**Background**

A research laboratory develops image-guided blood drawing for patients whose deep veins are hard to find by touch. It needs a handheld venipuncture robot: the operator holds it on the skin, sees the vein by ultrasound, and a button press drives the needle in. It is used on practice blocks first. Twelve are built a year.

**Goals**

- Reach veins 10 to 40 mm under the centre of the ultrasound image, within 1 s of the insert command.
- Give 5 N at the needle.
- Let the thumb of either hand insert, retract and aim shallower or deeper, from either side of the patient. A separate control enables the drives.
- If power fails, draw the needle out and keep its aim.
- Let the robot be lifted off a needle that stays in the vein. A 3 mL syringe or guide wire must fit while the needle is still held.

**Constraints**

- Height at most 300 mm; handpiece at most 600 g.
- At most 45 mm across where the fingers close, over 50 mm of height.
- Supply from a separate controller: 24 V, 15 W in steady use.
- Probe: 19 x 34 x 108.5 mm, 100 g, with a 10 x 26 mm nose and a USB-C lead.
- Needle: sterile 18 gauge x 63.5 mm introducer. Its hub is 6 mm across and 38.5 mm long, with a side wing and a female Luer cone.
- Withstand 50 N on the probe's face, 50 N on any button, and a twist of 1 N m between controls and grip. A knock on the needle drive must not break it.
- Run 3,000 needle strokes before a part is replaced.
- Resist splashes and wiping, and work inside a sterile sleeve. Blood must touch no reusable part.

# The design

**Getting one needle to every depth**

The needle has to meet the centre of the image anywhere from 10 to 40 mm down. A needle fixed at 45 degrees would need its whole drive shifted 30 mm along the skin to cover that range, which means a second slide under the first. A hinge does the same with one small gear.

I put the hinge 28 mm behind the probe's axis and 28 mm above its lens, with the needle 19 mm below the hinge. At an angle a to the skin, the needle crosses the image axis at a depth of 28 tan a + 19/cos a − 28. That gives 10 mm at 30 degrees and 40 mm at 53 degrees. The hinge runs from 25 to 65 degrees, but the 80 mm stroke reaches the axis only up to 56 degrees. The usable depths are therefore 6 to 47 mm.

**A feed that a spring can undo**

A 2 mm pitch screw on a 6 mm rod is small and strong. Its thread slope is about 0.11, below a friction of 0.15, so a spring could not push it back and the needle would stay in the patient. A coarser screw would put the drag of motor and gears between spring and needle.

I choose a bought tubular linear motor instead, rated 3.6 N and 10.7 N for one second. Its 6.3 mm rod is fixed and its stator travels. A moving rod would run into the hinge barrel, which lies straight ahead of it. The price is a cable that moves.

A round rod does not stop the carriage from turning, so an acetal slider runs in a 17 mm aluminium channel rail beside it. A constant-force spring of 2.9 N draws the carriage home.

The needle lies 22 mm off the rod and the spring 35 mm off it, so both tilt the stator on its sleeves, about 45 mm apart. With 5 N at the needle, the tilt is 5 × 22 + 2.9 × 35 = 212 N mm. At a friction of 0.15 this costs 1.4 N. What remains is 10.7 − 2.9 − 0.3 of guide drag − 1.4 = 6.1 N.

**An angle that holds without power**

A spur gear would need a brake. A single-start worm of module 0.5 on a 30-tooth bronze wheel has a lead angle of 4.1 degrees and locks itself.

The needle's thrust gives 10.7 N × 19 mm = 0.20 N m about the hinge. A torsion spring lifts the arm with 0.12 to 0.23 N m, in the same sense as the thrust, so the teeth stay on one flank. The hinge moves only with the needle drawn back, so the motor has the spring and friction to beat. A 12 V gearmotor at 0.045 N m gives 0.045 × 30 × 0.27 efficiency = 0.36 N m, at 19 degrees a second.

The arm is a long lever for knocks. The wheel is therefore clamped on a slip clutch by disc springs and a nut, set to 0.95 N m. That is above the drive's 0.72 N m peak and below the teeth's estimated 1.4 N m. The clutch gives way at about 6 N on the rail's end, where the rail is bent on edge and sees less than 20 MPa. An angle sensor on the arm itself still reads true after a slip.

One milled aluminium frame holds the worm and the hinge bushes and so fixes their 11 mm centre distance. A 3.96 mm stainless shaft centres the arm. Torque goes through a separate steel sleeve, so the shaft is not twisted.

**Holding a needle and letting it go**

The hub lies in a 90 degree vee that is open toward the skin, and a notch takes the push and pull on its wing. A stainless lever presses the hub in with about 10 N, from a 28 N spring on its pivot. Pinching its tab swings it 18 degrees clear, and the robot lifts off.

An 11 mm lane behind the hub leaves room for a syringe or guide wire. A bolt locks the carriage at home for needle changes.

**A grip with a head that turns**

Fixed controls for both hands would need two sets of buttons. I use one set of four on a head that swivels 90 degrees each way on a hollow spigot, braked by an O-ring. The spigot's 14 mm bore passes the probe's 12 mm plug. A rocker on the back enables the drives.

The probe sits between two shells on silicone pads, with a silicone ring sealing its nose. Ribs over its shoulders take the push of the skin: 25 N on each side × 12 mm over 27 mm³ is 11 MPa.

Polyester film wipers close the gap between hinge and body, against splashes and gear dust.

**Making twelve a year**

Twelve sets do not pay for moulds. Shells, cheeks and head are printed in resin with 2.5 mm walls in the body, their supports kept to the inside. The hinge knuckle and the carriage bracket take knocks or motor heat, so they are sintered PA12. The knuckle's working holes are reamed, and the bracket's needle seat is milled. Brass inserts take the screws that end in printed plastic.

Gear frame, motor plate and slider are milled. Worm, clutch hub, shaft and spigot are turned. The rail is sawn from stock profile and drilled. Film, silicone and the lever are laser cut.

Motors, probe, bushes, most springs, switches, magnet and connectors are bought.

**Leads that move**

The main loom, 11.5 mm across, leaves the back of the head. Its leads are taped and tied to a saddle, so that a tug stops there. A 7.6 mm loom runs from the carriage through a slack loop to a grommet and tie on the belly. Both meet at a junction board behind the front cheek. Plugs pass through the neck one at a time.

**Assembly and service**

Gearbox, clutch and arm are built on the bench. The gearbox goes into the rear shell, the arm over its fork, and the shaft in from the side. Probe, spigot and cables are laid in before the front shell closes. Board, cheeks and head follow.

The junction plugs are reached by taking off four screws and the front cheek. The return spring, rated for 4,000 strokes, is a service part. Hard glue on its axle would have to be broken free, so the axle lies loose in its hole, 1 mm deep, under a dab of silicone that is picked out.

**Check against the brief**

- Vein depth 10 to 40 mm: met, 6 to 47 mm.
- Within 1 s: met by calculation; the whole stroke takes 80/100 = 0.8 s.
- 5 N at the needle: 6.1 N calculated; to be tested.
- Withdrawal without power: missed. At 40 mm depth the spring has 2.9 − 1.5 for tissue − 0.9 for weight and drag = 0.5 N left, and tilt friction can take nearly all of it. Before use on people it needs a stronger spring and, because that takes puncture force, a larger linear motor, at a cost in mass and current that must be checked against the 600 g and 15 W. To be tested first. The model still has the 2.9 N spring and the 10.7 N motor.
- Aim kept without power: met; the worm's slope of 0.5/7 = 0.07 is below the friction of greased steel on bronze, about 0.1.
- Controls for either hand, separate enable: met.
- Needle left in place, syringe or wire fitted: met, for syringe barrels under 11 mm across.
- Height: met, 258 mm. Fingers' grip: met, at most 37.5 x 33 mm over 57 mm.
- Mass: about 500 g estimated; to be weighed.
- 24 V, 15 W: met. Changing the angle takes 12 × 0.25 + 3 for sensors and probe = 6 W. Holding the needle out against the spring takes at most 24 × 0.44 + 3 = 13.6 W. The puncture peak lasts under a second.
- 50 N on the probe: met; 11 MPa, doubled to 22 at the ribs' sharp root, against about 40 for printed resin. 50 N on a button: to be tested. The board's narrow tab sees 50 × 9.4/7.1 = 66 MPa and holds, as FR4 bears 300 or more, but the pressed cap stays 0.5 mm off the face, so the bought switch takes the whole force. If it fails, a switch rated for 50 N must replace it; caps set low enough to land on the face first could keep the switch, with its 0.3 mm of travel, from closing.
- 1 N m at the swivel stop: met; 92 N on 6.75 mm² is 14 MPa, against the same 40.
- Knocks: to be tested. The clutch yields in the hinge's direction, but only until the knuckle meets the fork, 3 degrees past either end of the range. Sideways knocks go straight into the nylon knuckle, whose strength that way must be calculated before release.
- 3,000 strokes: met by the spring's rating of 4,000; guide wear and the flexing of the moving leads to be tested.
- Splashes, wiping and sterile sleeve: to be tested; the wipers are not watertight, and the sleeve must leave room for the moving arm.
- Blood: to be tested. Drawn blood stays in the single-use needle and syringe, but a drop spilled when the vent plug is pulled must be caught by the sleeve, or it reaches the bracket. How the sleeve's film can lie between hub and vee is still to be worked out.
- Twelve a year: met; no piece needs a mould.

Other weak spots remain. The nylon bracket carries heat away poorly, so the drive may hold the needle out for only about two minutes; it needs an aluminium plate under the stator, not yet in the model. About 1 N sideways at the tip can lift the hub from its vee, so the lever needs a stronger spring. At 25 degrees the rail's boss clears flat skin by only 1.6 mm; ending the range at 29 degrees would give 2.5 mm and still reach 10 mm deep. Tip accuracy is not calculated and must be measured in a water bath.

design.py (build123d, millimetres) builds the pieces and their assembly, and ends with product, the parts list, where each made piece names the folder of its shop programs. Its other words: bodies: what moves as one, the first standing still; joins: how the copies of a body hold; joints: a tree, each at 0 in the pose drawn; after: joints that move first; holds_by: the pair that keeps a setting, or hand, or load; stops: copies that meet at the end of a range; couples: gears, screws, belts and cables; followers: pushed along until they touch; springs: their two ends; cables: drawn only; order: each copy with the way it comes from, and how far; show: about six seconds of the product at work; stands: false if it is held, hung or bolted down; bends: pressed aside as the other moves; digs: goes into the ground; yearly: how many are made in a year; spec: the ratings, loads, sizes and flows of such a product; drives: what moves each axis; tools: tool points with their payload. Part 1 of 3:

FILE: design.py
"""Handheld ultrasound-guided vein puncture robot, standing on its practice block."""

import functools
import math

from build123d import *


LOW = (Align.CENTER, Align.CENTER, Align.MIN)
HIGH = (Align.CENTER, Align.CENTER, Align.MAX)
SIDES = (-1, 1)

# ---- Practice block
BLOCK_L, BLOCK_W, BLOCK_H = 182, 108, 26.5  # height at the floor of its trough
BLOCK_RIM, BLOCK_TROUGH, BLOCK_ROUND = 6.5, (152, 74.5), 14
BLOCK_AT, BLOCK_TURN = (-29, 0), 64
VESSEL_D, VESSEL_DEPTH, AIM = 8, 16, 36  # the vessel under the probe, and the rail's angle that meets it

# ---- Screws in printed pieces: clearance hole, counterbore, boss, length of the brass insert
SEATS = {2: (2.4, 4.2, 6.4, 3), 2.5: (2.9, 4.9, 7, 4), 3: (3.4, 6, 7, 4)}
LONG_INSERT = 8  # M3, under the rail, the pivot shaft and the needle holder's pivot
GLUE = 0.1  # on the diameter of a glued seat
PLAY = 0.2  # between printed pieces
LEAD_IN = 0.3

# ---- Body. z up the grip from just above the probe's lens, x toward the front cheek. Rows: height, front, rear, half width, fullness
BELLY = [(7, 15.5, 17.5, 15.5, 3.2), (13, 18.5, 20, 20, 3.2), (22, 21, 22.5, 22.5, 3.2), (37, 25, 26.5, 24.5, 3.2),
         (52, 29, 31.5, 26.5, 3.2), (67, 32, 33.5, 28, 3.2), (82, 34.5, 33, 28.5, 3.2), (97, 34.5, 29.5, 26.5, 3),
         (112, 28, 22.5, 20.5, 2.8), (127, 20, 17.5, 16.5, 2.6), (142, 16, 14.5, 15.6, 2.5), (162, 14, 14, 15.8, 2.5),
         (184, 14, 14.5, 15.8, 2.4)]
LENS_Z, FOOT_Z, NECK_Z = -1.5, BELLY[0][0], BELLY[-1][0]
WALL, LAP, SEAM, FOOT_T = 2.5, 1.5, 0.2, 7.5  # FOOT_T: the floor that guides the probe's nose
CHEEK_SEAM = {1: ((19.3, 16), (13.5, 72), (18.3, 122)), -1: ((17.7, 52), (15.7, 82), (19.8, 117))}  # arcs through (depth, height)
CHEEK_SPAN, CHEEK_ROUND, CHEEK_GRIP = {1: (18, 130), -1: (52, 121)}, 8, 2
CHEEK_SCREWS = {1: ((11, 117, 19), (12, 28, 18.3)), -1: ((11, 100, 18), (12, 58, 26))}  # half spacing, height, depth of the seat
SHELL_SCREWS = {2.5: (11.5, 139.5, 10), 2: (18.5, 18.5, 11.5)}  # half spacing, height, x of the seat
SPIGOT_D, SPIGOT_H, SPIGOT_BORE, SPIGOT_PLAY, NECK_TOP = 18, 11, 14, 0.05, 10  # NECK_TOP: the wall that carries the spigot
SPIGOT_FLANGE, SPIGOT_SCREWS, SPIGOT_GRIP = (26, 22.4, 3), (11, 40), 5  # diameter, flats, thickness; radius and angle
RING_BORE, RING_CORD, RING_W, RING_Z = 15.5, 1.5, 2, 186.5  # the greased O-ring that brakes the swivel, squeezed by a fifth
TRACK_D, TRACK_W, TRACK_Z = 15.6, 2.2, 191  # the collar screws' tips run here and keep the head on
STOP_R, STOP_H, STOP_HALF = (9.5, 12.2), 2.5, 20  # the collar's stop lug: radii, height, half angle
ENTRY_Y, ENTRY_Z, ENTRY_BOSS = 31, 82, 21  # the thin loom enters on the belly's far seam, below the hand
BELLY_GROMMET = (11, 8, 15, 2)  # hole, bore, flange, panel

# ---- Probe. Rows: height, half thickness, half width
PROBE = [(15.5, 5.2, 13.2), (20, 5.5, 13.3), (33, 8.5, 15), (46, 9.5, 17), (84, 9.5, 17), (99, 6.5, 10), (107, 4.5, 7.5)]
PROBE_T, LENS_T, NOSE, NOSE_PLAY = 19, 1, (10, 26, 4), 0.1  # the nose's section, and the foot's play to it on each side
SEAL_W, SEAL_TIGHT, SEAL_Z, SEAL_GROOVE = 2.3, 0.25, 11, 3  # the groove's depth; the ring is that much larger on each edge
USB_SHELL, USB_GRIP, USB_RELIEF = (8.25, 2.4, 6.65), (12, 6.4, 13), 9  # USB-C plug
PAD_W, PAD_H, PAD_R, PAD_T, PAD_SQUEEZE, PAD_TIGHT, PAD_SINK, PAD_Z = 18, 7, 1.5, 2, 0.3, 0.6, 0.8, 80
PAD_X = PROBE_T / 2 + PAD_T - PAD_SQUEEZE
CRADLE_X = PAD_X - PAD_SINK
SHOULDER_Z, SHOULDER_W, SHOULDER_T, SHOULDER_Y = 92, 10, 4, 11  # ribs over the probe's shoulders
CRADLE_H, BOSS_X, CHEEK_POST_L = 10, -8.5, 7.5  # rib behind a pad, end of the shell screws' bosses, length of a cheek's post

# ---- Pitch axis. Gear frame coordinates: origin on the pivot, axes as the body's
PIVOT_X, PIVOT_Z, PITCH = -28, 26.5, 50  # PITCH: the rail's angle to the skin
PITCH_RANGE = (25, 65)
BARREL_R, BARREL_Y, BARREL_GAP = 12.5, (-30.4, 25), 0.4
MODULE, TEETH, WORM_D, BACKLASH = 0.5, 30, 7, 0.035
WORM_X = (MODULE * TEETH + WORM_D) / 2
WORM_LEAD = math.pi * MODULE
LEAD_ANGLE = math.degrees(math.atan(MODULE / WORM_D))
WORM_Z = (-10, -5.25, 4, 6.8, 11.45)  # journal's end, shoulder, end of thread, hub, top
JOURNAL_D, WORM_BORE, WORM_BORE_L, WORM_SCREW_Z = 2.96, 3.02, 6.5, 9.2
WHEEL_W, WHEEL_BORE = 5, 6
SHAFT_BORE, SHAFT_D, SHAFT_END, SHAFT_SLOT = 4, 3.96, 24, (1, 1.2)
SHAFT_STUD, STUD_RELIEF = 6, (2.3, 1.5)  # M3 on its near end
FORK_HALF, SLOT_HALF, NOSE_R, NOSE_ROOT = 12.75, 8.75, 5.5, 4.2
FRAME_X, FRAME_Z, BRIDGE_Z = (6.5, 13.5, 16.5), (-11, 7, 12, 24.5), -6  # back, flange, front; bottom, flange, deck, top
FLANGE_HALF, FRAME_HOLES = 19, [(side * 16.5, z) for side in SIDES for z in (11, 21)]
PLATE_T, PLATE_HOLES, PLATE_BACK = 3.5, [(9.5, side * (FORK_HALF + SLOT_HALF) / 2) for side in SIDES], 6
PLATE_THREAD = (5.4, 6.5)  # M2: tapped and drilled depth
MOTOR_Z, MOTOR_APART, MOTOR_SEAT, ENCODER_Z = FRAME_Z[2] + PLATE_T, 9, 1.5, 26.5
PIVOT_BUSH, WORM_BUSH, BUSH_T = (4, 5.5, 4, 9.5), (3, 4.5, 5, 7.5), 0.75  # bore, outside, length, flange
WINDOW_HALF, WINDOW_R, WINDOW_EDGES = FORK_HALF + 0.3, 7, (77, 276)
WHEEL_ROOM = (8.7, 8.5)  # radius and half width of the knuckle's hollow round wheel and spring

# ---- Two film wipers lie on the knuckle and keep its window shut at every pitch; they press with 2 and 0.5 N
DRUM_R, DRUM_START, WIPER_W = 10.5, 177, 25.8  # the lower wiper's track, and the arm's angle at which it starts
# Radius and angle of the line that touches, way to the shell, thickness, how far it is bent aside, tip beyond that line, root behind it
WIPERS = {"lower": (DRUM_R, 256, 1, 0.5, 0.6, 1.5, 14.5), "upper": (BARREL_R, 106, -1, 0.25, 0.3, 1.2, 9)}
SILL_X, SILL_Z, SILL_HALF = (4, 7, 14), (-14.4, -8), 14.5  # front of its cheeks, mouth of the lower wiper's slot, back
LINTEL_X, LINTEL_T = 5.7, 2  # the upper wiper is glued under the lintel from here on

# ---- Slip clutch: two disc springs press the wheel on its hub with 800 N; the nut is set until it slips at 0.95 N m
CLUTCH_D, CLUTCH_FLAT, CLUTCH_FACE, CLUTCH_STUD = 15, 5.5, (13, 0.6), 5.97  # drum, its flat, friction face, stud M6 x 0.5
END_PLAY, CLUTCH_TURN, CLUTCH_SCREW_Y = 0.06, 135, -5.65  # between the bushes' flanges; angle and place of the screw
CLUTCH_HALF, DRUM_END = SLOT_HALF - BUSH_T - END_PLAY / 2, -WHEEL_W / 2 - CLUTCH_FACE[1]
SLEEVE, SLEEVE_BORE, CLUTCH_FLOAT = (4.98, 5, 3.2), 5, 0.4  # the drive sleeve slides in the knuckle, so the shaft alone centres the hub
CLUTCH_SEAT, STUD_LEAD_IN = CLUTCH_FLAT + SLEEVE[1], 0.2
SHIM, DISC, DISC_PRESS, CLUTCH_NUT = (12, 0.5, 6.06), (12.5, 6.2, 0.7, 0.3), 0.13, (10, 3)  # DIN 988, DIN 2093 A, ISO 4035
DISC_Y = WHEEL_W / 2 + SHIM[1]

# ---- The torsion spring lifts the arm, as the needle's thrust does. Each pair: fixed leg, moving leg
SPRING_WIRE, SPRING_R, SPRING_Y, SPRING_LEGS, SPRING_WRAP = 1.25, 7.2, (7.7, 3.3), (13.9, 7.5), (110, 85 + 3 * 360)
MAGNET_D, MAGNET_T = 5, 2
SHAFT_Y = (BARREL_Y[0] + MAGNET_T + LONG_INSERT, SHAFT_END)
LUG_T, CAP_T, EAR_R, EAR_D, EAR_TURN = 3.2, 3.5, 14, 5, 49
LUG_Y = BARREL_Y[0] - BARREL_GAP - LUG_T
SENSOR_LEADS, LEAD_HOLE = [(6.2, y) for y in (-2.4, -0.8, 0.8, 2.4)], 0.6
GUSSET_X, GUSSET_Z, GUSSET_R, GUSSET_EDGE = (2.5, 13.5), 23.5, 11, 1.5
SENSOR_D, SENSOR_T, SENSOR_KEY, LUG_BORE = 20, 0.8, 9, 17
PILOT_D, PILOT_H = 22, 1  # the cap's pilot centres the sensor and holds it 1.4 from the magnet, in about 50 mT

# ---- Arm coordinates: x square to the rail toward the grip, y along the pivot, z up the rail
DECK = -11.5  # top of rail and bracket
RAIL_W, RAIL_T, RAIL_L, RAIL_Y, RAIL_START = 17, 5.5, 150, -17, 1
RAIL_X = DECK - RAIL_W / 2
RAIL_WALL, RAIL_LIP, RAIL_MOUTH = 1.5, 1.2, 10
RAIL_GROOVES, RAIL_HOLE_D, RAIL_HOLES = (-4.6, 0, 4.6), 3.5, (5, 65, 125)
RAIL_SCREWS, RAIL_HEAD = (RAIL_HOLES[0], 10.7), 5.5
DOWEL_D, DOWEL_L, DOWEL_TIGHT, DOWELS = 2.5, 8, 0.03, [(-5.3, 9), (5.5, 3.5)]  # they clock the rail; x from its middle, z
BUFFER_W, BUFFER_Z, BUFFER_R, BUFFER_TIGHT = 9.4, (0.5, 16.5), 2, 0.3  # the feed's forward stop, stretched over the rail screws' heads
TAPE_W, TAPE_T, TAPE_START, TAPE_Y = 4.5, 0.3, 25, RAIL_Y + RAIL_T / 2
BOSS_AT, BOSS_R, BOSS_Y, BOSS_ROUND, BOSS_BLEND = (-20.5, 4.5), 9.7, -30, 5.5, 3
STATOR_W, STATOR_L, STATOR_Z, STATOR_H, COLLAR_L, END_T = 12.5, 46.8, 83.3, 19.9, 1.3, 0.6
STATOR_HOLES = [(side * 4.6, end * 21.75) for side in SIDES for end in SIDES]  # M1.6 on 43.5 x 9.2
ROD_D, ROD_L, ROD_Y, ROD_START = 6.3, 154, 17, 6
STATOR_GRIP, COVER_SEAT = 3.5, 1.7  # under the heads of the mounting screws and of the cover's screws
ROD_X, ROD_SEAT = DECK + STATOR_W / 2, -3.5
ROD_BOSS_D, ROD_BOSS_Z, ROD_BED = 14, 19, 0.4  # takes the rod's bending; ROD_BED lets the rod be set true to the rail
ROD_CAP_D, ROD_CAP_T = 12.5, 3.5
PLUG_Z, PLUG_TOP, COVER_HOLES = 15.5, 15, [(side * 2, 19.3) for side in SIDES]
STROKE = 80
HOME = ROD_START + ROD_L - STATOR_Z - STATOR_L / 2 - COLLAR_L
BRACKET_T, BRACKET_Z, BRACKET_Y = 5, (19.5, 58.8, 107.5), (-11.2, 4.5, 24.5)
WEB_T, WEB_X, WEB_Z = 5.5, -26, 47
KEEL_W, KEEL_Y = 9, -13  # behind the slider the web is thickened into the rail's mouth
SLIDER_L, SLIDER_R, SLIDER_PLAY, SLIDER_HOLES, SLIDER_GRIP = 36, 1, 0.1, (-12, 12), 2
SLIDER_SINK = BRACKET_Y[0] - SLIDER_GRIP - RAIL_Y - RAIL_WALL - SLIDER_PLAY
SLIDER_Z = BUFFER_Z[1] + STROKE - HOME + SLIDER_L / 2
READER_Z, READER_L, READER_Y, READER_X, READER_T = 81, 14, (-16.3, -10.5), -9.2, 1  # its chip stands 1 mm over the middle of the tape
READER_LEADS, READER_HOLE = [(-5 + 1.25 * k, 1.75) for k in range(5)], 0.5  # plated holes
LEAD_W, LEAD_T, LEAD_Z = 3.6, 0.8, 80  # the way of the read head's ribbon lead
HOLDER_Y, HOLDER_L, HOLDER_T, HOLDER_ROOF, HOLDER_SCREWS = (-14.3, -9.3, -3.8), 16.5, 1.2, 2, [(-6.8, LEAD_Z + end * 4.2) for end in SIDES]
HOLDER_SHIFT = 0.5  # each way in its slots: it is set across the tape on the live signals

COIL_D, COIL_W, COIL_Y, COIL_Z, COIL_PIN = 9.4, 6.35, -10.6, 88, (1.5, 10)
STRIP_T, STRIP_HOOK = 0.1, 2

# ---- Park bolt: at home its knob is pushed up behind the rail's end, and the needle is changed
BOLT_Y, BOLT_T, BOLT_L, BOLT_TRAVEL = -8.7, 3, 12.5, 3.5
KNOB_Y, KNOB_L = (-13.5, -6), 8
KNOB_STEP = 1.1  # the knob is set back where it passes the rail's end, for the tolerances of the rod's and the rail's lengths
BOLT_Z = RAIL_START + RAIL_L - HOME + 0.3 + BOLT_T / 2
BOLT_NOTCH, BOLT_VEE = 0.8, 0.65  # depth of the notch that the plunger's nose runs in, and of its two grooves
PLUNGER_D, PLUNGER_L, PLUNGER_BALL, PLUNGER_STROKE, PLUNGER_X = 3, 7, 1.5, 0.4, -21
PLUNGER_Z = BOLT_Z + BOLT_T / 2 - BOLT_NOTCH + 0.05

# ---- Needle: a sterile single-use introducer, 18 gauge x 2.5 in, laid into a vee under the bracket
NEEDLE_X, HUB_Z, HUB_D, HUB_L, HUB_NOSE, HUB_FLANGE = -19, 51, 6, 38.5, (3, 3), (7.8, 1)
CANNULA_D, CANNULA_BORE, CANNULA_L, CANNULA_HELD = 1.27, 0.84, 63.5, 8
LUER_D, LUER_L, LUER_TAPER, VENT_GRIP, VENT_TAB = 4, 6, 0.06, 7, (12, 1.5)  # ISO 80369-7 cone, as far as it engages
WING, WING_Z = (10.5, 1.5, 5), -24  # reach, thickness, length
VEE_X, VEE_FACE, VEE_END, LEDGE_Y = NEEDLE_X + HUB_D / math.sqrt(2), -20, 44.5, 8.5  # 90 degrees, milled: its root, its rim, its end
NOTCH_PLAY, NOTCH_LEAD_IN = 0.1, 0.5  # the wing's notch, milled with the vee, takes the needle's push and pull
NOTCH_X, NOTCH_Z = NEEDLE_X + WING[1] / 2 + NOTCH_PLAY, (HUB_Z + WING_Z - WING[2] - NOTCH_PLAY, HUB_Z + WING_Z + NOTCH_PLAY)
LANE_D = 11  # straight on from the hub and open toward the skin: room for the vent plug, a Luer lock with its 3 mL syringe, or the guide wire

# ---- Needle holder: a lever whose tail lies on a rib, so that the 28 N spring on its pivot presses the hub into the vee with 10 N
# Lever coordinates: origin on the pivot, x up the rail, y as the arm's, z toward the skin. Corners: x, y, radius
LEVER_X, LEVER_AT, LEVER_T, LEVER_SWING = NEEDLE_X - HUB_D / 2, (12, 67.5), 1.5, 18
TONGUE_X, TONGUE_TIP, RAMP_DEPTH, RAMP_ANGLE = (-34, -27), -17.5, 1.2, 15
TAB_X, TAB_Y, TAB_H, TAB_BEND, TAB_ROUND = (18, 30), 15.5, 12, 1.5, 3  # pinched toward the rail with 7 N, it swings the tongue clear
LEVER_EDGE = [(TAB_X[0], 13.5, 0.5), (12, 13.5, 3), (0, 5.5, 0), (-12, 1.5, 0), (TONGUE_X[0], 1.5, 5), (TONGUE_X[0], TONGUE_TIP, 1), (TONGUE_X[1], TONGUE_TIP, 1),
              (TONGUE_X[1], -5.5, 2), (3, -5.5, 8), (21, 0.5, 5), (TAB_X[1], 10, 5)]
STOP_PIN, STOP_SLOT = (18, 15), 3.3  # radius and angle of the pin in the lever's slot; the slot's width
POST_D, POST_GAP, RIB_Y, RIB_Z = 8, 0.4, (13, BRACKET_Y[2]), (82, 88)  # the open lever settles on the post, and its tongue rises by 1.1
SHOULDER_SCREW, WASHER = (4, 10, 7, 3), (9, 0.8, 4.3)  # shoulder and its length, head and its height; ISO 7089
LEVER_SPRING, LEVER_SPRING_FREE = (0.9, 6.5, 4), 10.7  # wire, outside, active coils: 8.2 N a mm
LEVER_SPRING_L = SHOULDER_SCREW[1] - POST_GAP - LEVER_T - WASHER[1]

# ---- Head coordinates: the body's, turned by SWIVEL. Face coordinates: x across, y up the face, z out of it
SWIVEL, SWIVEL_RANGE, FACE_LEAN, FACE_AT = -23.5, 90, 16, (2.2, 0, 227.6)
FACE_EDGE = [(0, 31.5), (10, 31.2), (18, 30), (22.5, 26.5), (24.6, 19), (25.5, 7), (25.3, -6), (23.8, -16), (19.5, -22.3), (11, -24.9), (0, -25.3)]
CROWN = [(0, 253.5), (10, 253.1), (18, 251.4), (22.8, 247.5), (25.1, 239.5)]
BACK_EDGE = [*CROWN, (24.4, 228), (22, 215), (19.6, 206), (15.8, 199.5), (9, 196.2), (0, 195.4)]
SKIRT_EDGE = [*CROWN, (26.9, 228), (27.8, 214), (28.4, 200), (27, 191.6), (16.5, 190.4), (0, 190.4)]
SPLIT_X, FACE_ROUND, CHIN = -18, 5, -24.6
BLEND_R = 3  # the cove from the housing onto the skirt, and the skirt's front edge. Rows: x, share of the blend, top
COVE_ROWS, SKIRT_ROWS = [(-14.2, 0, 254.9), (-15.4, 0.1, 254.4), (-16.5, 0.45, 253.9), (-17.2, 1, 253.6)], [(-18, 1, 253.5), (-18.7, 0.45, 253.2), (-19.8, 0.1, 252.6), (-21, 0, 252)]
COVER_ROWS = [(-21, 0, 252), (-24, 0.2, 249.3), (-26.5, 0.7, 245.2), (-28.3, 1.7, 240), (-29.5, 3.5, 233.5)]  # x, inset, top
COVER_ROOM = [(-16, 4.2, 249.3), (-19.5, 4.2, 248.7), (-23, 4.3, 245.8), (-25.5, 4.8, 241), (-27.5, 6, 234)]
BUTTONS = [(-10.2, 14.3), (10.2, 14.3), (0, 1), (0, -13.4)]
KEY_D, KEY_FLANGE, KEY_H, KEY_LIFT, KEY_TRAVEL = 11.5, 13, 5.2, 0.8, 0.3
SWITCH_W, SWITCH_PINS, SWITCH_HEAD = 12, (12.5, 5), 3.8
BOARD_T, BOARD_R, BOARD_DEPTH = 1.6, 1.5, 5.2
BOARD_EDGE, BOARD_HOLES = [(5, 26), (9, 22.5), (19, 22.5), (19, -4), (8.3, -4), (8.3, -19)], [(-12.5, 0), (12.5, 0), (0, 23.3)]
BOARD_SOCKET = (0, -6)
FACE_SCREWS, FACE_SEAT, FACE_BOSS = [(side * 12, -14.7) for side in SIDES], 4, 9
SIDE_SCREW, SIDE_SEAT, SIDE_GRIP, SKIRT_HOLE = (-13, 230), 22.3, 2.1, (-23.5, 198.5)
TONGUE_HALF, TONGUE_DEPTH, LIP_Z = 10.5, 27.5, 208
COLLAR = [(184.2, 14.3, 14.5, 16, 2.4), (188, 13.6, 14.4, 15.9, 2.4), (195, 10.8, 14.4, 15.2, 2.4), (205, 5.6, 14.5, 14, 2.4)]
COLLAR_SCREWS, COLLAR_SEAT, COLLAR_DEPTH = (-42, 42), 13.2, SPIGOT_H + 0.5  # the tightened screws' tips stay clear of the track's floor
ROCKER_AT, ROCKER_RISE, ROCKER_CUT, ROCKER_RIM = (-25.3, 0, 245.8), 32, (13.7, 8.5), (15, 10.5)
ROCKER_PIVOT, ROCKER_THROW, ROCKER_TAGS = 0.75, 22, (0, 5)

# ---- Looms, in the body's coordinates
LOOM_D, THIN_LOOM_D, LOOM_Z, WRAP_PITCH, THIN_WRAP_PITCH = 11.5, 7.6, 222, 18, 12
ENTRY_TIE = 6.4  # from the outside of the belly's grommet to the tie that takes the thin loom's pull
GROMMET, CLAMP_X = (16, 12, 21, 2), -21.5  # hole, bore, flange, panel
LEADS_D, TAPED_D, TAPED_L, TAPE_SQUEEZE = 7.6, 9.4, 8, 0.4  # the leads, pulled tight and taped, are tied down on the cover's saddle
SADDLE_R, SADDLE_DROP, TIE_TUNNEL = 13, (LOOM_D - TAPED_D + TAPE_SQUEEZE) / 2, (3, 1.6)  # the tie's tunnel: width and height
THICK_LOOM = [(-57, 22, 219.5), (-74, 28, 211), (-88, 31, 201), (-103, 33, 183.5), (-120, 35, 161), (-139, 36, 137), (-162, 36, 103), (-181, 37, 71), (-196, 34, 41),
              (-206, 25, 14), (-211, 8, -6), (-211, -15, -15), (-208, -40, -17)]
THIN_LOOM = [(-79, 18, 114), (-73, 19, 121.5), (-65, 21, 130), (-55.5, 23.5, 138), (-46.5, 26.5, 142.5), (-38.5, 30.5, 143), (-31.5, 35.5, 140), (-27, 41, 135)]
SERVICE_LOOP = [((-23, 68, 123), (0, 1, -0.25)), ((-23, 92, 101), (0, 0, -1)), ((-14, 69, ENTRY_Z - 2), (0.45, -1, 0))]  # slack for the whole stroke
SCANNER_LEAD, SCANNER_AT = [(-217, -6, -16), (-226, -24, -23.5)], (-229, -62)  # the probe's lead leaves the wrap for its own plug

# ---- Junction board: x across, y up, z toward the front cheek
JUNCTION_W, JUNCTION_H, JUNCTION_X, JUNCTION_Z, JUNCTION_HOLES = 40, 36, 15.5, 72, [(side * 13.5, 0) for side in SIDES]
# Keyed sockets: pins in a row, rows, pitch, back and mouth from the middle of the pins, height, length of the pins
SOCKETS = {"Loom": (4, 2, 2, 1.5, 8, 5, 3.4), "Signal": (5, 2, 2, 1.5, 8, 5, 3.4), "Feed": (6, 2, 2, 1.5, 8, 5, 3.4),
           "Pitch": (6, 1, 2, 1.35, 6.25, 4.8, 3.4), "Angle": (4, 1, 1, 1.7, 2.55, 2.9, 0), "Button": (6, 1, 1.25, 1.6, 2.45, 4.25, 0)}
JUNCTION_SOCKETS = {"Loom": (-14, 10, 0), "Signal": (-2, 10, 0), "Feed": (12, 10, 0), "Pitch": (8, -11.75, 180), "Angle": (-8, -14.5, 180)}  # x, y, turn
PLUG_OUT, PIN_HOLE = 2.5, 0.75

BLOCK = Pos(*BLOCK_AT) * Rot(0, 0, BLOCK_TURN)
BODY = Pos(0, 0, BLOCK_H - LENS_Z)
PIVOT = Pos(PIVOT_X, 0, PIVOT_Z)
TILT = Rot(0, PITCH - 90, 0)
LEVER = Plane((LEVER_X, *LEVER_AT), x_dir=(0, 0, 1), z_dir=(-1, 0, 0)).location
FACE = Plane(FACE_AT, x_dir=(0, 1, 0), z_dir=(math.cos(math.radians(FACE_LEAN)), 0, math.sin(math.radians(FACE_LEAN))))
ROCKER = Plane(ROCKER_AT, x_dir=(0, 1, 0), z_dir=(-math.cos(math.radians(ROCKER_RISE)), 0, math.sin(math.radians(ROCKER_RISE))))
JUNCTION = Plane((JUNCTION_X, 0, JUNCTION_Z), x_dir=(0, 1, 0), z_dir=(1, 0, 0))


# ---- Shapes that the pieces share

def polar(r, angle):
    return r * math.cos(math.radians(angle)), r * math.sin(math.radians(angle))


def facing(at, way):
    return Location(Plane(at, z_dir=way))


def peg(at, way, d, length):
    return Solid.make_cylinder(d / 2, length, Plane(at, z_dir=way))


def lead_in(at, way, d):
    """The chamfer at the mouth of a bore that runs along way."""
    return Solid.make_cone(d / 2 + LEAD_IN, d / 2 - LEAD_IN, 2 * LEAD_IN, Plane(at, z_dir=way))


def slab(x, y, z):
    (x0, x1), (y0, y1), (z0, z1) = sorted(x), sorted(y), sorted(z)
    return Solid.make_box(x1 - x0, y1 - y0, z1 - z0, Plane((x0, y0, z0)))


def across(y):
    """A sketch plane at y whose axes are x and z; its normal is -y."""
    return Plane.XZ.offset(-y)


def turned(angle):
    """Turns x toward z."""
    return Rot(0, -angle, 0)


def insert_hole(at, way, m, beyond=1, length=None):
    """The seat of a glued brass insert, with room for the screw's tip."""
    length = length or SEATS[m][3]
    return [peg(at, way, m + 1 + GLUE, length + 0.1), peg(at, way, SEATS[m][0], length + beyond)]


def screw_hole(seat, way, m, length, sunk=20):
    """A clearance hole from the head's seat, and the counterbore behind it."""
    return [peg(seat, way, SEATS[m][0], length), peg(seat, -Vector(way), SEATS[m][1], sunk)]


def eased(rows, count):
    """Rows at even heights, on curves through the given ones that never overshoot them."""
    steps = [b[0] - a[0] for a, b in zip(rows, rows[1:])]
    rates = [[(v - u) / h for u, v in zip(a, b)] for a, b, h in zip(rows, rows[1:], steps)]
    slopes = [rates[0], *([2 * p * q / (p + q) if p * q > 0 else 0 for p, q in zip(a, b)] for a, b in zip(rates, rates[1:])), rates[-1]]
    out = []
    for i in range(count):
        z = rows[0][0] + i * sum(steps) / (count - 1)
        k = max(j for j in range(len(steps)) if rows[j][0] <= z + 1e-9)
        t, h = (z - rows[k][0]) / steps[k], steps[k]
        out.append([(1 + 2 * t) * (1 - t) ** 2 * a + t * (1 - t) ** 2 * h * p + t * t * (3 - 2 * t) * b + t * t * (t - 1) * h * q
                    for a, b, p, q in zip(rows[k], rows[k + 1], slopes[k], slopes[k + 1])])
    return out


def closed_curve(points):
    return Wire([Edge.make_spline([Vector(p) for p in points], periodic=True, parameters=list(range(len(points) + 1)))])


def oval(z, front, rear, half, fullness, count=20):
    points = []
    for k in range(count):
        c, s = polar(1, 360 * (k + 7.5) / count)
        r = (abs(c) ** fullness + abs(s) ** fullness) ** (-1 / fullness)
        points.append((r * c * (front if c > 0 else rear), r * s * half, z))
    return closed_curve(points)


def lofted(rows, count, wall=0):
    """A smooth solid through the rows, or the room that a wall leaves inside it."""
    rows, sections = eased(rows, count), []
    for k, row in enumerate(rows):
        a, b = rows[max(k - 1, 0)], rows[min(k + 1, count - 1)]
        sections.append(oval(row[0], *(row[i] - wall * math.hypot(1, (b[i] - a[i]) / (b[0] - a[0])) for i in (1, 2, 3)), row[4]))
    return Solid.make_loft(sections)


@functools.cache
def belly(wall=0):
    return lofted(BELLY, 26, wall)


@functools.cache
def probe_body(gap=0):
    return lofted([(z, t + gap, t + gap, w + gap, 4 if w > t else 2) for z, t, w in PROBE], 18)


def nose_section(more=0):
    return NOSE[0] + 2 * more, NOSE[1] + 2 * more, NOSE[2] + more


def spigot_holes():
    r, angle = SPIGOT_SCREWS
    return [polar(side * r, hand * angle) for side in SIDES for hand in SIDES]


def cheek_zone(side, gap=0):
    """All that lies beyond a cheek's seam."""
    (low, high), arc = CHEEK_SPAN[side], [(side * (x + gap), 0, z) for x, z in CHEEK_SEAM[side]]
    circle = Edge.make_three_point_arc(*arc)
    drum = peg(circle.arc_center - Vector(0, 40, 0), (0, 1, 0), 2 * circle.radius, 80)
    zone = (Compound([drum]) & slab((0, side * 45), (-39, 39), (low + gap, high - gap))).solid()
    return zone.fillet(CHEEK_ROUND - gap, zone.edges().filter_by(Axis.Y).group_by(Axis.Z)[-1].sort_by(Axis.X)[::side][:1])


def cheek_seats(side):
    return [Vector(side * x, hand * y, z) for y, z, x in CHEEK_SCREWS[side] for hand in SIDES]


def shell_seats():
    return [(m, Vector(x, hand * y, z)) for m, (y, z, x) in SHELL_SCREWS.items() for hand in SIDES]


def ear_places():
    return [polar(side * EAR_R, EAR_TURN) for side in SIDES]


def outline(half, inset=0, top=None):
    """A symmetric outline from its right half, drawn in by inset, and with its crown lowered to top."""
    wide, high, low = max(p[0] for p in half), half[0][1], half[-1][1]
    middle, top = (high + low) / 2, high - inset if top is None else top
    right = [(u * (1 - inset / wide), middle + (v - middle) * ((top - middle) if v > middle else (middle - low - inset)) / (high - middle)) for u, v in half]
    return right[::-1] + [(-u, v) for u, v in right[1:-1]]


def upright(x, points):
    return closed_curve([(x, y, z) for y, z in points])


def on_face(depth, points):
    return closed_curve([FACE.from_local_coords((u, v, -depth)) for u, v in points])


def face_point(u, v, depth):
    return FACE.from_local_coords((u, v, -depth))


def face_slab(u, v, depth):
    return FACE.location * slab(u, v, [-d for d in depth])


def pin_places(name):
    pins, rows, pitch = SOCKETS[name][:3]
    return [((i - (pins - 1) / 2) * pitch, (j - (rows - 1) / 2) * pitch) for i in range(pins) for j in range(rows)]


def socket_place(name):
    x, y, turn = JUNCTION_SOCKETS[name]
    return Pos(x, y) * Rot(0, 0, turn)


# ---- Body: shells and cheeks

def make_spigot():
    """The head's hollow pivot, with the O-ring's groove and the collar screws' track. Its flange ties both shells"""
    flange, flats, thick = SPIGOT_FLANGE
    with BuildPart() as spigot:
        with Locations((0, 0, NECK_Z - NECK_TOP)):
            Cylinder((SPIGOT_D - SPIGOT_PLAY) / 2, NECK_TOP + SPIGOT_H, align=LOW)
        chamfer(spigot.edges().sort_by(Axis.Z)[-1], 0.6)
        with BuildSketch(Plane.XY.offset(NECK_Z - NECK_TOP)):
            Circle(flange / 2)
            Rectangle(flats, flange + 1, mode=Mode.INTERSECT)
            with Locations(*spigot_holes()):
                Circle(1, mode=Mode.SUBTRACT)  # M2
        extrude(amount=-thick)
        for z, width in ((RING_Z, RING_W), (TRACK_Z, TRACK_W)):
            with BuildSketch(Plane.XY.offset(z)):
                Circle(SPIGOT_D)
                Circle(TRACK_D / 2, mode=Mode.SUBTRACT)
            extrude(amount=width / 2, both=True, mode=Mode.SUBTRACT)
        with Locations((0, 0, NECK_Z)):
            Hole(SPIGOT_BORE / 2)
        add([lead_in((0, 0, z), (0, 0, way), SPIGOT_BORE) for z, way in ((NECK_Z + SPIGOT_H, -1), (NECK_Z - NECK_TOP - thick, 1))], mode=Mode.SUBTRACT)
    return spigot.part


def arc_block(radii, z, half):
    """A part of a ring about z, half degrees to each side of +x."""
    section = Face(Wire.make_polygon([(*polar(r, -half), h) for r, h in ((radii[0], z[0]), (radii[1], z[0]), (radii[1], z[1]), (radii[0], z[1]))]))
    return Solid.revolve(section, 2 * half, Axis.Z)


def pad_place(side):
    return Plane((side * PAD_X, 0, PAD_Z), x_dir=(0, 1, 0), z_dir=(-side, 0, 0)).location


def shell_room(side):
    """The hollow of one shell, less its bosses and ribs"""
    with BuildPart() as room:
        add(belly(WALL))
        add(slab((-4 * side, 45 * side), (-40, 40), (FOOT_Z + FOOT_T, NECK_Z - NECK_TOP)), mode=Mode.INTERSECT)
        for m, seat in shell_seats():
            with BuildSketch(Plane.YZ.offset(BOSS_X)):
                with Locations((seat.Y, seat.Z)):
                    Circle(SEATS[m][2] / 2)
                with Locations((seat.Y + math.copysign(5, seat.Y), seat.Z)):
                    Rectangle(10, SEATS[m][2])
            extrude(amount=30, mode=Mode.SUBTRACT)
        for seat in cheek_seats(side):
            with BuildSketch(Plane.YZ.offset(seat.X - side * CHEEK_POST_L)):
                with Locations((seat.Y, seat.Z)):
                    Circle(SEATS[2][2] / 2 + 1.2)
                with Locations((seat.Y + math.copysign(8, seat.Y), seat.Z)):  # a rib ties each post to the wall
                    Rectangle(16, 3)
            extrude(amount=side * 20, mode=Mode.SUBTRACT)
        low = (JUNCTION_Z if side > 0 else PAD_Z) - CRADLE_H / 2
        add(slab((side * CRADLE_X, side * (CRADLE_X + WALL)), (-35, 35), (low, PAD_Z + CRADLE_H / 2)), mode=Mode.SUBTRACT)  # cradle for the probe's pad
        for hand in SIDES:
            add(slab((-SHOULDER_W / 2, SHOULDER_W / 2), (hand * SHOULDER_Y, hand * 35), (SHOULDER_Z, SHOULDER_Z + SHOULDER_T)), mode=Mode.SUBTRACT)  # takes the skin's push
    return room.part


def entry_boss():
    """The flat panel for the thin loom's grommet"""
    return peg((0, ENTRY_Y, ENTRY_Z), (0, -1, 0), ENTRY_BOSS, 6)


def finish_shell(side):
    """What both shells have cut last: the seats of probe, seal, spigot and cheek, and the thin loom's way."""
    hole, _, flange, panel = BELLY_GROMMET
    under, bore = NECK_Z - NECK_TOP, SPIGOT_D + SPIGOT_PLAY
    cuts = [arc_block((bore / 2 - 1, STOP_R[1] + 0.4), (NECK_Z - STOP_H - 0.4, NECK_Z + 1), SWIVEL_RANGE + STOP_HALF),  # its ends stop the swivel
            peg((0, ENTRY_Y + 1, ENTRY_Z), (0, -1, 0), hole, 8), peg((0, ENTRY_Y - panel, ENTRY_Z), (0, -1, 0), flange + 1.5, 6)]
    cuts += (Compound([probe_body(0.1)]) & slab((-9, 9), (-20, 20), (SHOULDER_Z - 1, SHOULDER_Z + SHOULDER_T + 1))).solids()
    with BuildPart() as window:
        with BuildSketch(Plane.XY.offset(FOOT_Z - 1)):
            RectangleRounded(*nose_section(NOSE_PLAY))
        extrude(amount=FOOT_T + 2)
        with BuildSketch(Plane.XY.offset(SEAL_Z)):
            RectangleRounded(*nose_section(SEAL_W))
        extrude(amount=SEAL_GROOVE / 2, both=True)
        with BuildSketch(pad_place(side)):  # the pad is pushed into this pocket
            RectangleRounded(PAD_W - PAD_TIGHT, PAD_H - PAD_TIGHT, PAD_R - PAD_TIGHT / 2)
        extrude(amount=PAD_T)
        with BuildSketch(Plane.XY.offset(under)):  # the spigot's seat, open toward the other shell
            with Locations((-side * LAP, 0)):
                SlotCenterToCenter(2 * LAP, bore)
        extrude(amount=NECK_TOP + 1)
        with BuildSketch(Plane.XY.offset(under)):
            Circle(SPIGOT_FLANGE[0] / 2 + PLAY)
            Rectangle(SPIGOT_FLANGE[1] + 2 * PLAY, 40, mode=Mode.INTERSECT)
        extrude(amount=-SPIGOT_FLANGE[2] - PLAY)
    cuts += window.part.solids()
    for x, y in spigot_holes():
        cuts += screw_hole((x, y, under + SPIGOT_GRIP), (0, 0, -1), 2, SPIGOT_GRIP)
    for seat in cheek_seats(side):
        foot = seat - Vector(CHEEK_GRIP * side, 0, 0)
        cuts += [peg(foot, (side, 0, 0), SEATS[2][2] + 2 * PLAY, 20), *insert_hole(foot, (-side, 0, 0), 2)]
    return cuts


@functools.cache
def make_front_shell():
    room, cuts, zone = shell_room(1), finish_shell(1), cheek_zone(1)
    with BuildPart() as shell:
        add([belly(), entry_boss()])
        add(slab((SEAM, 50), (-40, 40), (0, NECK_Z + 1)), mode=Mode.INTERSECT)
        add(Compound([belly(WALL / 2 + 0.1)]) & slab((-LAP, 1), (-40, 40), (FOOT_Z + 1.35, NECK_Z - 1.35)))  # tongue of the lap joint
        add(room, mode=Mode.SUBTRACT)
        add(zone, mode=Mode.SUBTRACT)
        for y, z in JUNCTION_HOLES:
            add(peg((JUNCTION_X, y, JUNCTION_Z + z), (-1, 0, 0), SEATS[2][2], 3))
            cuts += insert_hole((JUNCTION_X, y, JUNCTION_Z + z), (-1, 0, 0), 2, 0.6)
        for m, seat in shell_seats():
            cuts += screw_hole(seat, (-1, 0, 0), m, 15)
        for cut in cuts:
            add(cut, mode=Mode.SUBTRACT)
    return shell.part


@functools.cache
def lug():
    """The fixed lug beside the barrel: an eared plate on a rounded gusset."""
    with BuildPart() as part:
        with BuildSketch(Plane.YZ.offset(GUSSET_X[0])) as side:
            Polygon((LUG_Y, 0), (-12, 0), (-12, GUSSET_Z), (LUG_Y, GUSSET_Z), align=None)
            fillet(side.vertices().group_by(Axis.X)[0].sort_by(Axis.Y)[-1], GUSSET_R)
        extrude(amount=GUSSET_X[1] - GUSSET_X[0])
        fillet([edge for face in part.faces().filter_by(Axis.X) for edge in face.edges() if edge.center().Y < -12.5 and edge.center().Z > 1], GUSSET_EDGE)
        with BuildSketch(across(LUG_Y)):
            Circle(BARREL_R)
            SlotCenterToCenter(2 * EAR_R, EAR_D, rotation=EAR_TURN)
        extrude(amount=-LUG_T)
    return part.part


@functools.cache
def gusset_room():
    """The way of the angle sensor's lead, wide enough for its plug"""
    with BuildPart() as part:
        with BuildSketch(Plane.YZ.offset(GUSSET_X[0] + 1.5)) as side:
            Polygon((LUG_Y + 1, 5), (-19, 5), (-19, GUSSET_Z - 2), (LUG_Y + 1, GUSSET_Z - 2), align=None)
            fillet(side.vertices().group_by(Axis.X)[0].sort_by(Axis.Y)[-1], GUSSET_R - 1)
        extrude(amount=4)
        add(slab((GUSSET_X[0] + 1.5, GUSSET_X[1] - 1.5), (-27, -19), (12, GUSSET_Z - 4)))
        add(slab((GUSSET_X[0] + 3, 18), (-22.3, -19), (13, GUSSET_Z - 4)))
    return part.part


def wiper_place(which):
    """x runs from the line that touches the knuckle toward the shell, z away from the pivot."""
    r, angle, way, _, press = WIPERS[which][:5]
    return turned(angle) * Plane((r - press, 0, 0), x_dir=(0, 0, way), z_dir=(1, 0, 0)).location


def wiper(which):
    thick, _, tip, root = WIPERS[which][3:]
    with BuildPart() as film:
        with BuildSketch():
            with Locations(((root - tip) / 2, 0)):
                RectangleRounded(root + tip, WIPER_W, 0.5)
        extrude(amount=thick)
    return film.part


def make_lower_wiper():
    """Shuts the gear's window toward the skin, and keeps its wear dust in"""
    return wiper("lower")


def make_upper_wiper():
    """Clear film that laps the window's upper edge at flat angles"""
    return wiper("upper")


def wiper_seats():
    """The sill and the lintel that hold the wipers, and what is cut from the shell for them"""
    (front, mouth, back), wide, whole = SILL_X, (-WINDOW_HALF, WINDOW_HALF), (-SILL_HALF, SILL_HALF)
    (lower, low_t, low_root), (upper, up_t, up_root) = ((wiper_place(which), row[3], row[6]) for which, row in WIPERS.items())
    blocks = [slab((front, back), whole, SILL_Z), upper * slab((LINTEL_X + 1, up_root + 0.3), whole, (0, LINTEL_T))]
    cuts = [slab((0, mouth), wide, SILL_Z), lower * slab((0, low_root), wide, (0, low_t + GLUE)),
            upper * slab((0, up_root + 2), wide, (-2, up_t)), upper * slab((0, LINTEL_X), wide, (0, up_t + 0.4))]
    return [PIVOT * block for block in blocks], [PIVOT * cut for cut in cuts]


@functools.cache
def make_rear_shell():
    room, cuts, zone, ear, way, (blocks, slots) = shell_room(-1), finish_shell(-1), cheek_zone(-1), lug(), gusset_room(), wiper_seats()
    scoop, half = 2 * (BARREL_R + BARREL_GAP), SEATS[2][2] / 2
    with BuildPart() as hollow:
        add(room)
        add(PIVOT * peg((0, -40, 0), (0, 1, 0), scoop + 3.6, 80), mode=Mode.SUBTRACT)  # wall behind the barrel
        for hand in SIDES:
            add(PIVOT * slab((-10, FRAME_X[1]), (hand * (FORK_HALF + 0.5), hand * 30), (FRAME_Z[1], FRAME_Z[3] + 0.5)), mode=Mode.SUBTRACT)  # the gear frame's seats
    with BuildPart() as shell:
        add([belly(), entry_boss()])
        add(slab((-50, 0), (-40, 40), (0, NECK_Z + 1)), mode=Mode.INTERSECT)
        add(Compound([belly(WALL / 2 - 0.1)]) & slab((-LAP, 1), (-40, 40), (FOOT_Z + 1.15, NECK_Z - 1.15)), mode=Mode.SUBTRACT)  # groove of the lap joint
        add(PIVOT * ear)
        add(hollow.part, mode=Mode.SUBTRACT)
        add(zone, mode=Mode.SUBTRACT)
        add(blocks)
        for seat in cheek_seats(-1):
            if seat.Z < SHOULDER_Z:  # these posts stand on the gear frame's seats
                add(slab((seat.X + CHEEK_GRIP, seat.X + CHEEK_POST_L), (seat.Y - half, seat.Y + half), (CHEEK_SPAN[-1][0] - 2, seat.Z + half)))
        cuts += [PIVOT * peg((0, LUG_Y + LUG_T, 0), (0, 1, 0), scoop, 80),
                 PIVOT * peg((0, LUG_Y - 1, 0), (0, 1, 0), LUG_BORE, LUG_T + 2),
                 PIVOT * peg((0, LUG_Y - 1, 0), (0, 1, 0), PILOT_D + PLAY, PILOT_H + PLAY + 1),
                 PIVOT * way, *slots,
                 PIVOT * slab((-5, 20), (-FORK_HALF - PLAY, FORK_HALF + PLAY), (FRAME_Z[0] - PLAY, BARREL_R)),  # the fork's window
                 PIVOT * slab((PLATE_BACK - 0.3, 20), (-FORK_HALF - PLAY, FORK_HALF + PLAY), (8, MOTOR_Z + 2.5)),
                 PIVOT * slab((FRAME_X[1], 25), (-FLANGE_HALF - PLAY, FLANGE_HALF + PLAY), (FRAME_Z[1] - PLAY, FRAME_Z[3] + PLAY))]
        for y, z in FRAME_HOLES:
            cuts += insert_hole((PIVOT_X + FRAME_X[1], y, PIVOT_Z + z), (-1, 0, 0), 2, 0.5)
        for x, z in ear_places():
            cuts += insert_hole((PIVOT_X + x, LUG_Y, PIVOT_Z + z), (0, 1, 0), 2, 0.5)
        for m, seat in shell_seats():
            cuts += insert_hole((-LAP, seat.Y, seat.Z), (-1, 0, 0), m, 1.2)
        for cut in cuts:
            add(cut, mode=Mode.SUBTRACT)
    return shell.part


def cheek(side):
    zone = cheek_zone(side, SEAM)
    with BuildPart() as room:
        add(belly(WALL))
        for seat in cheek_seats(side):
            add(peg(seat - Vector(CHEEK_GRIP * side, 0, 0), (side, 0, 0), SEATS[2][2], 20), mode=Mode.SUBTRACT)
    with BuildPart() as part:
        add(belly())
        add(zone, mode=Mode.INTERSECT)
        add(room.part, mode=Mode.SUBTRACT)
        for seat in cheek_seats(side):
            foot = seat - Vector(CHEEK_GRIP * side, 0, 0)
            add(Compound([belly(0.6)]) & peg(foot, (side, 0, 0), SEATS[2][2] - 0.1, 20))  # pilots into the shell
            for cut in screw_hole(seat, (-side, 0, 0), 2, 5):
                add(cut, mode=Mode.SUBTRACT)
    return part.part


@functools.cache
def make_front_cheek():
    return cheek(1)


@functools.cache
def make_rear_cheek():
    return cheek(-1)


def make_lug_cap():
    """Origin on the pivot axis, z out of the lug, ears along x. The angle board is glued into its pilot."""
    with BuildPart() as cap:
        Cylinder(BARREL_R, CAP_T, align=LOW)
        fillet(cap.edges().sort_by(Axis.Z)[-1], 2.5)
        with Locations((-EAR_R, 0), (EAR_R, 0)):
            Cylinder(EAR_D / 2, CAP_T - 1, align=LOW)
            with Locations((0, 0, CAP_T - 1)):
                Cylinder(SEATS[2][1] / 2, 2, align=LOW, mode=Mode.SUBTRACT)
            Hole(SEATS[2][0] / 2)
        Cylinder(PILOT_D / 2, PILOT_H, align=HIGH)
        with BuildSketch(Plane.XY.offset(-PILOT_H)):
            Circle(SENSOR_D / 2 + 0.1)
            split(bisect_by=Plane.XZ.offset(SENSOR_KEY + 0.1), keep=Keep.BOTTOM)  # flat that clocks the board
        extrude(amount=SENSOR_T, mode=Mode.SUBTRACT)
        with Locations((0, 0, CAP_T - 2)):  # room for the solder joints
            Cylinder(LUG_BORE / 2, CAP_T, align=HIGH, mode=Mode.SUBTRACT)
    return cap.part


def make_probe_pad():
    with BuildPart() as pad:
        with BuildSketch():
            RectangleRounded(PAD_W, PAD_H, PAD_R)
        extrude(amount=PAD_T)
    return pad.part


def make_probe_seal():
    """Keeps gel and blood out of the foot"""
    with BuildPart() as seal:
        with BuildSketch():
            RectangleRounded(*nose_section(SEAL_W + SEAL_TIGHT))
            RectangleRounded(*nose_section(-SEAL_TIGHT), mode=Mode.SUBTRACT)
        extrude(amount=PAD_T)
    return seal.part


# ---- Head

def cable_way():
    """From the spigot's end up into the head, through collar and button housing"""
    return peg((0, 0, NECK_Z + SPIGOT_H - 2), (-0.3, 0, 1), SPIGOT_BORE, 14)


def blended(edge, toward, share):
    """An outline drawn toward another by a share of the blend, which takes less than half of the way."""
    ways = [Vector(b) - Vector(a) for a, b in zip(edge, toward)]
    return [tuple(Vector(a) + way * share * min(0.45, BLEND_R / max(way.length, 1)))[:2] for a, way in zip(edge, ways)]

@functools.cache
def make_button_housing():
    skin = Solid.make_loft([on_face(FACE_ROUND * (1 - math.cos(math.radians(a))), outline(FACE_EDGE, FACE_ROUND * (1 - math.sin(math.radians(a))))) for a in (8, 24, 40, 56, 72, 90)])
    coves = [upright(x, outline(blended(BACK_EDGE, SKIRT_EDGE, share), 0, top)) for x, share, top in COVE_ROWS]
    flank, cove = Solid.make_loft([on_face(FACE_ROUND, outline(FACE_EDGE)), coves[0]]), Solid.make_loft(coves)
    rim = Solid.extrude(Face(coves[-1]), (SPLIT_X + SEAM - COVE_ROWS[-1][0], 0, 0))
    inside = [Solid.make_loft([on_face(WALL, outline(FACE_EDGE, WALL + 1.5)), on_face(FACE_ROUND, outline(FACE_EDGE, WALL))]),
              Solid.make_loft([on_face(FACE_ROUND, outline(FACE_EDGE, WALL)), upright(SPLIT_X - 0.5, outline(BACK_EDGE, WALL))])]
    down = -FACE.z_dir
    with BuildPart() as room:
        add(inside)
        for u, v in BOARD_HOLES:
            add(peg(face_point(u, v, 1), down, 5.6, BOARD_DEPTH - 1), mode=Mode.SUBTRACT)
        for u, v in FACE_SCREWS:
            add(peg(face_point(u, v, 1), down, SEATS[2][2], FACE_BOSS - 1), mode=Mode.SUBTRACT)
        for hand in SIDES:
            add(peg((SIDE_SCREW[0], hand * (SIDE_SEAT - 2), SIDE_SCREW[1]), (0, hand, 0), SEATS[2][2], 8), mode=Mode.SUBTRACT)
    cuts = [face_slab((-30, 30), (CHIN - 5, CHIN), (-1, 40)),  # the collar's seat
            face_slab((-TONGUE_HALF - PLAY, TONGUE_HALF + PLAY), (CHIN - 1, CHIN + 3.5), (FACE_BOSS - PLAY, 40)), cable_way()]
    for u, v in BUTTONS:
        half = SWITCH_W / 2 + 0.25
        cuts += [peg(face_point(u, v, -1), down, 7.6, 5), face_slab((u - half, u + half), (v - half, v + half), (1.3, 3))]
    for u, v in BOARD_HOLES:
        cuts += insert_hole(face_point(u, v, BOARD_DEPTH), FACE.z_dir, 2, 0.5)
    for u, v in FACE_SCREWS:
        cuts += screw_hole(face_point(u, v, FACE_SEAT), down, 2, FACE_BOSS)
    for hand in SIDES:
        cuts += screw_hole((SIDE_SCREW[0], hand * SIDE_SEAT, SIDE_SCREW[1]), (0, -hand, 0), 2, 3)
    with BuildPart() as housing:
        add([skin, flank, cove, rim])
        add(room.part, mode=Mode.SUBTRACT)
        for cut in cuts:
            add(cut, mode=Mode.SUBTRACT)
    return housing.part


def loom_saddle():
    """The thick loom's anchor. The tie runs through its tunnel and draws the taped leads into its seat"""
    (wide, high), back = TIE_TUNNEL, COVER_ROOM[-1][0] - 0.5
    with BuildPart() as saddle:
        with BuildSketch(Plane.YZ.offset(back).shift_origin((back, 0, LOOM_Z))):
            Circle(SADDLE_R)
            Circle((TAPED_D - TAPE_SQUEEZE) / 2, mode=Mode.SUBTRACT)
            split(bisect_by=Plane.XZ, keep=Keep.TOP)
        extrude(amount=CLAMP_X + TAPED_L / 2 - back)
        with BuildSketch(Plane.YZ.offset(CLAMP_X).shift_origin((CLAMP_X, 0, LOOM_Z - SADDLE_DROP))):
            Circle(LOOM_D / 2 + high)
            Circle(LOOM_D / 2, mode=Mode.SUBTRACT)
        extrude(amount=wide / 2, both=True, mode=Mode.SUBTRACT)
    return saddle.part


@functools.cache
def make_head_cover():
    saddle, front = loom_saddle(), Solid.make_loft([upright(x, outline(blended(SKIRT_EDGE, BACK_EDGE, share), 0, top)) for x, share, top in SKIRT_ROWS])
    skin = Solid.make_loft([upright(x, outline(SKIRT_EDGE, inset, top)) for x, inset, top in COVER_ROWS])
    inside = Solid.make_loft([upright(x, outline(BACK_EDGE, inset, top)) for x, inset, top in COVER_ROOM])
    lip = Solid.extrude(Face(upright(SPLIT_X - 1, outline(BACK_EDGE, WALL + PLAY))), (LAP + 1, 0, 0))
    cuts = [ROCKER.location * slab(*[(-s / 2 - 0.3, s / 2 + 0.3) for s in ROCKER_RIM], (0, 5)),
            ROCKER.location * slab(*[(-s / 2, s / 2) for s in ROCKER_CUT], (-12, 1)),
            ROCKER.location * slab(*[(-s / 2 - more, s / 2 + more) for s, more in zip(ROCKER_CUT, (1.5, 0.3))], (-12, -1.8)),
            peg((-35, 0, LOOM_Z), (1, 0, 0), GROMMET[0], 8),
            peg((COVER_ROOM[-1][0], 0, LOOM_Z), (1, 0, 0), GROMMET[2] + 0.6, 2.2)]
    for hand in SIDES:
        cuts += insert_hole((SIDE_SCREW[0], hand * (SIDE_SEAT - SIDE_GRIP), SIDE_SCREW[1]), (0, -hand, 0), 2, 2)
        cuts.append(peg((SKIRT_HOLE[0], hand * 25, SKIRT_HOLE[1]), (0, hand, 0), 3.6, 6))
    with BuildPart() as cover:
        add([skin, front])
        add(Compound([lip]) & slab((-25, -10), (-30, 30), (LIP_Z, 260)))
        add(inside, mode=Mode.SUBTRACT)
        add(saddle)
        for hand in SIDES:  # lugs for the side screws
            with BuildSketch(across(hand * (SIDE_SEAT - SIDE_GRIP))):
                with Locations(SIDE_SCREW):
                    Circle(SEATS[2][2] / 2)
                    Rectangle(15, SEATS[2][2], align=(Align.MAX, Align.CENTER))
            extrude(amount=hand * 4)
        for cut in cuts:
            add(cut, mode=Mode.SUBTRACT)
    return cover.part


def collar_seats():
    return [(Vector(*polar(COLLAR_SEAT, a), TRACK_Z), Vector(*polar(1, a))) for a in COLLAR_SCREWS]


@functools.cache
def make_collar():
    skin, r, down = lofted(COLLAR, 7), SPIGOT_D / 2, -FACE.z_dir
    bottom, ceiling = COLLAR[0][0], COLLAR[0][0] + COLLAR_DEPTH
    with BuildPart() as collar:
        add(skin)
        add(face_slab((-30, 30), (CHIN, 0), (-10, 40)), mode=Mode.SUBTRACT)
        add(face_slab((-TONGUE_HALF, TONGUE_HALF), (CHIN - 0.5, CHIN + 2), (FACE_BOSS, TONGUE_DEPTH)))  # fills the slot in the housing's floor
        for u, v in FACE_SCREWS:
            hand = math.copysign(1, u)
            add(face_slab((hand * (TONGUE_HALF - 3.5), hand * TONGUE_HALF), (CHIN, v), (FACE_BOSS, FACE_BOSS + 8)))
            add(peg(face_point(u, v, FACE_BOSS), down, SEATS[2][2], 5))
            for cut in insert_hole(face_point(u, v, FACE_BOSS), down, 2):
                add(cut, mode=Mode.SUBTRACT)
        add(arc_block(STOP_R, (NECK_Z - STOP_H, bottom), STOP_HALF))
        with BuildSketch(Plane.XZ):
            Polygon((0, bottom), (r + LEAD_IN, bottom), (r, bottom + 2 * LEAD_IN), (r, ceiling), (0, ceiling + 0.6 * r), align=None)  # reamed H7; ends in the drill's point
        revolve(axis=Axis.Z, mode=Mode.SUBTRACT)
        add(cable_way(), mode=Mode.SUBTRACT)
        for seat, out in collar_seats():
            add([peg(seat, out, SEATS[2][1], 5), *insert_hole(seat, -out, 2, 2)], mode=Mode.SUBTRACT)
    return collar.part


# ---- Pitch drive

def make_gear_frame():
    back, flange, front = FRAME_X
    bottom, skirt, deck, top = FRAME_Z
    with BuildPart() as frame:
        with BuildSketch(Plane.XZ) as side:
            Polygon((0, -NOSE_R), (back, -NOSE_R), (back, bottom), (front, bottom), (front, deck), (back, deck), (back, NOSE_R), (0, NOSE_R), align=None)
            Circle(NOSE_R)
            fillet([v for v in side.vertices() if abs(v.X - back) < 0.01 and abs(abs(v.Y) - NOSE_R) < 0.01], NOSE_ROOT)
        extrude(amount=FORK_HALF, both=True)
        add(slab((flange, front), (-FLANGE_HALF, FLANGE_HALF), (skirt, top)))
        add(slab((-10, 20), (-SLOT_HALF, SLOT_HALF), (BRIDGE_Z, top)), mode=Mode.SUBTRACT)
        add(slab((-10, back), (-SLOT_HALF, SLOT_HALF), (bottom, top)), mode=Mode.SUBTRACT)  # room for wheel and spring
        add(peg((0, -20, 0), (0, 1, 0), PIVOT_BUSH[1], 40), mode=Mode.SUBTRACT)  # reamed H7 for its bush
        add(peg((WORM_X, 0, 0), (0, 0, -1), WORM_BUSH[1], 20), mode=Mode.SUBTRACT)  # reamed H7 for its bush
        add([lead_in((0, side * FORK_HALF, 0), (0, -side, 0), PIVOT_BUSH[1]) for side in SIDES], mode=Mode.SUBTRACT)
        add(lead_in((WORM_X, 0, BRIDGE_Z), (0, 0, -1), WORM_BUSH[1]), mode=Mode.SUBTRACT)
        for y, z in FRAME_HOLES:
            add(peg((0, y, z), (1, 0, 0), SEATS[2][0], 20), mode=Mode.SUBTRACT)
        for x, y in PLATE_HOLES:
            add([peg((x, y, deck), (0, 0, -1), 2, PLATE_THREAD[0]), peg((x, y, deck), (0, 0, -1), 1.6, PLATE_THREAD[1])], mode=Mode.SUBTRACT)
    return frame.part


def plate_outline():
    back, shoulder, front, half = PLATE_BACK - WORM_X, FRAME_X[1] - WORM_X - 0.05, FRAME_X[2] - WORM_X, SLOT_HALF - 0.05
    return [(back, -FORK_HALF), (shoulder, -FORK_HALF), (shoulder, -half), (front, -half), (front, half), (shoulder, half), (shoulder, FORK_HALF), (back, FORK_HALF)]


def plate_reliefs():
    """Drilled in the corners beside the tongue."""
    x, y = plate_outline()[5]
    return [(x + 0.6, hand * (y + 0.6)) for hand in SIDES]


def make_motor_plate():
    """Origin under the plate, on the worm's axis. Its tongue sits in the frame's slot."""
    with BuildPart() as plate:
        with BuildSketch():
            Polygon(*plate_outline(), align=None)
            Circle(2.1, mode=Mode.SUBTRACT)
            with Locations(*[(x - WORM_X, y) for x, y in PLATE_HOLES], *plate_reliefs()):
                Circle(1.1, mode=Mode.SUBTRACT)
            with GridLocations(0, MOTOR_APART, 1, 2):
                Circle(0.9, mode=Mode.SUBTRACT)
        extrude(amount=PLATE_T)
        with GridLocations(0, MOTOR_APART, 1, 2):
            Cylinder(1.6, PLATE_T - MOTOR_SEAT, align=LOW, mode=Mode.SUBTRACT)
    return plate.part


def worm_groove():
    """Radius and half width of the worm's groove at its root and at its mouth."""
    slope, half = math.tan(math.radians(20)), WORM_LEAD / 4 + BACKLASH / 2
    return [(WORM_D / 2 + h, half + h * slope) for h in (-1.25 * MODULE, MODULE + 0.2)]


@functools.cache
def make_worm():
    end, shoulder, last, hub, top = WORM_Z
    (root, narrow), (mouth, wide) = worm_groove()
    tip, relief = WORM_D / 2 + MODULE, root - 0.1
    helix = Wire([Edge.make_helix(WORM_LEAD, WORM_LEAD, WORM_D / 2)])
    section = Face(Wire.make_polygon([(root, 0, -narrow), (mouth, 0, -wide), (mouth, 0, wide), (root, 0, narrow)]))
    turn = Solid.sweep(section, helix, is_frenet=True)
    with BuildPart() as worm:
        with BuildSketch(Plane.XZ):
            Polygon((0, end), (JOURNAL_D / 2 - 0.3, end), (JOURNAL_D / 2, end + 0.3), (JOURNAL_D / 2, shoulder), (relief, shoulder), (tip, shoulder + tip - relief),
                    (tip, last), (relief, last), (relief, hub), (tip, hub), (tip, top - 0.3), (tip - 0.3, top), (0, top), align=None)
        revolve(axis=Axis.Z)
        for k in range(-4, 3):
            add(Pos(0, 0, k * WORM_LEAD) * turn, mode=Mode.SUBTRACT)
        add([peg((0, 0, top), (0, 0, -1), WORM_BORE, WORM_BORE_L), lead_in((0, 0, top), (0, 0, -1), WORM_BORE)], mode=Mode.SUBTRACT)
        add(peg((0, 0, WORM_SCREW_Z), (1, 0, 0), 2, 5), mode=Mode.SUBTRACT)  # M2 set screw
    return worm.part
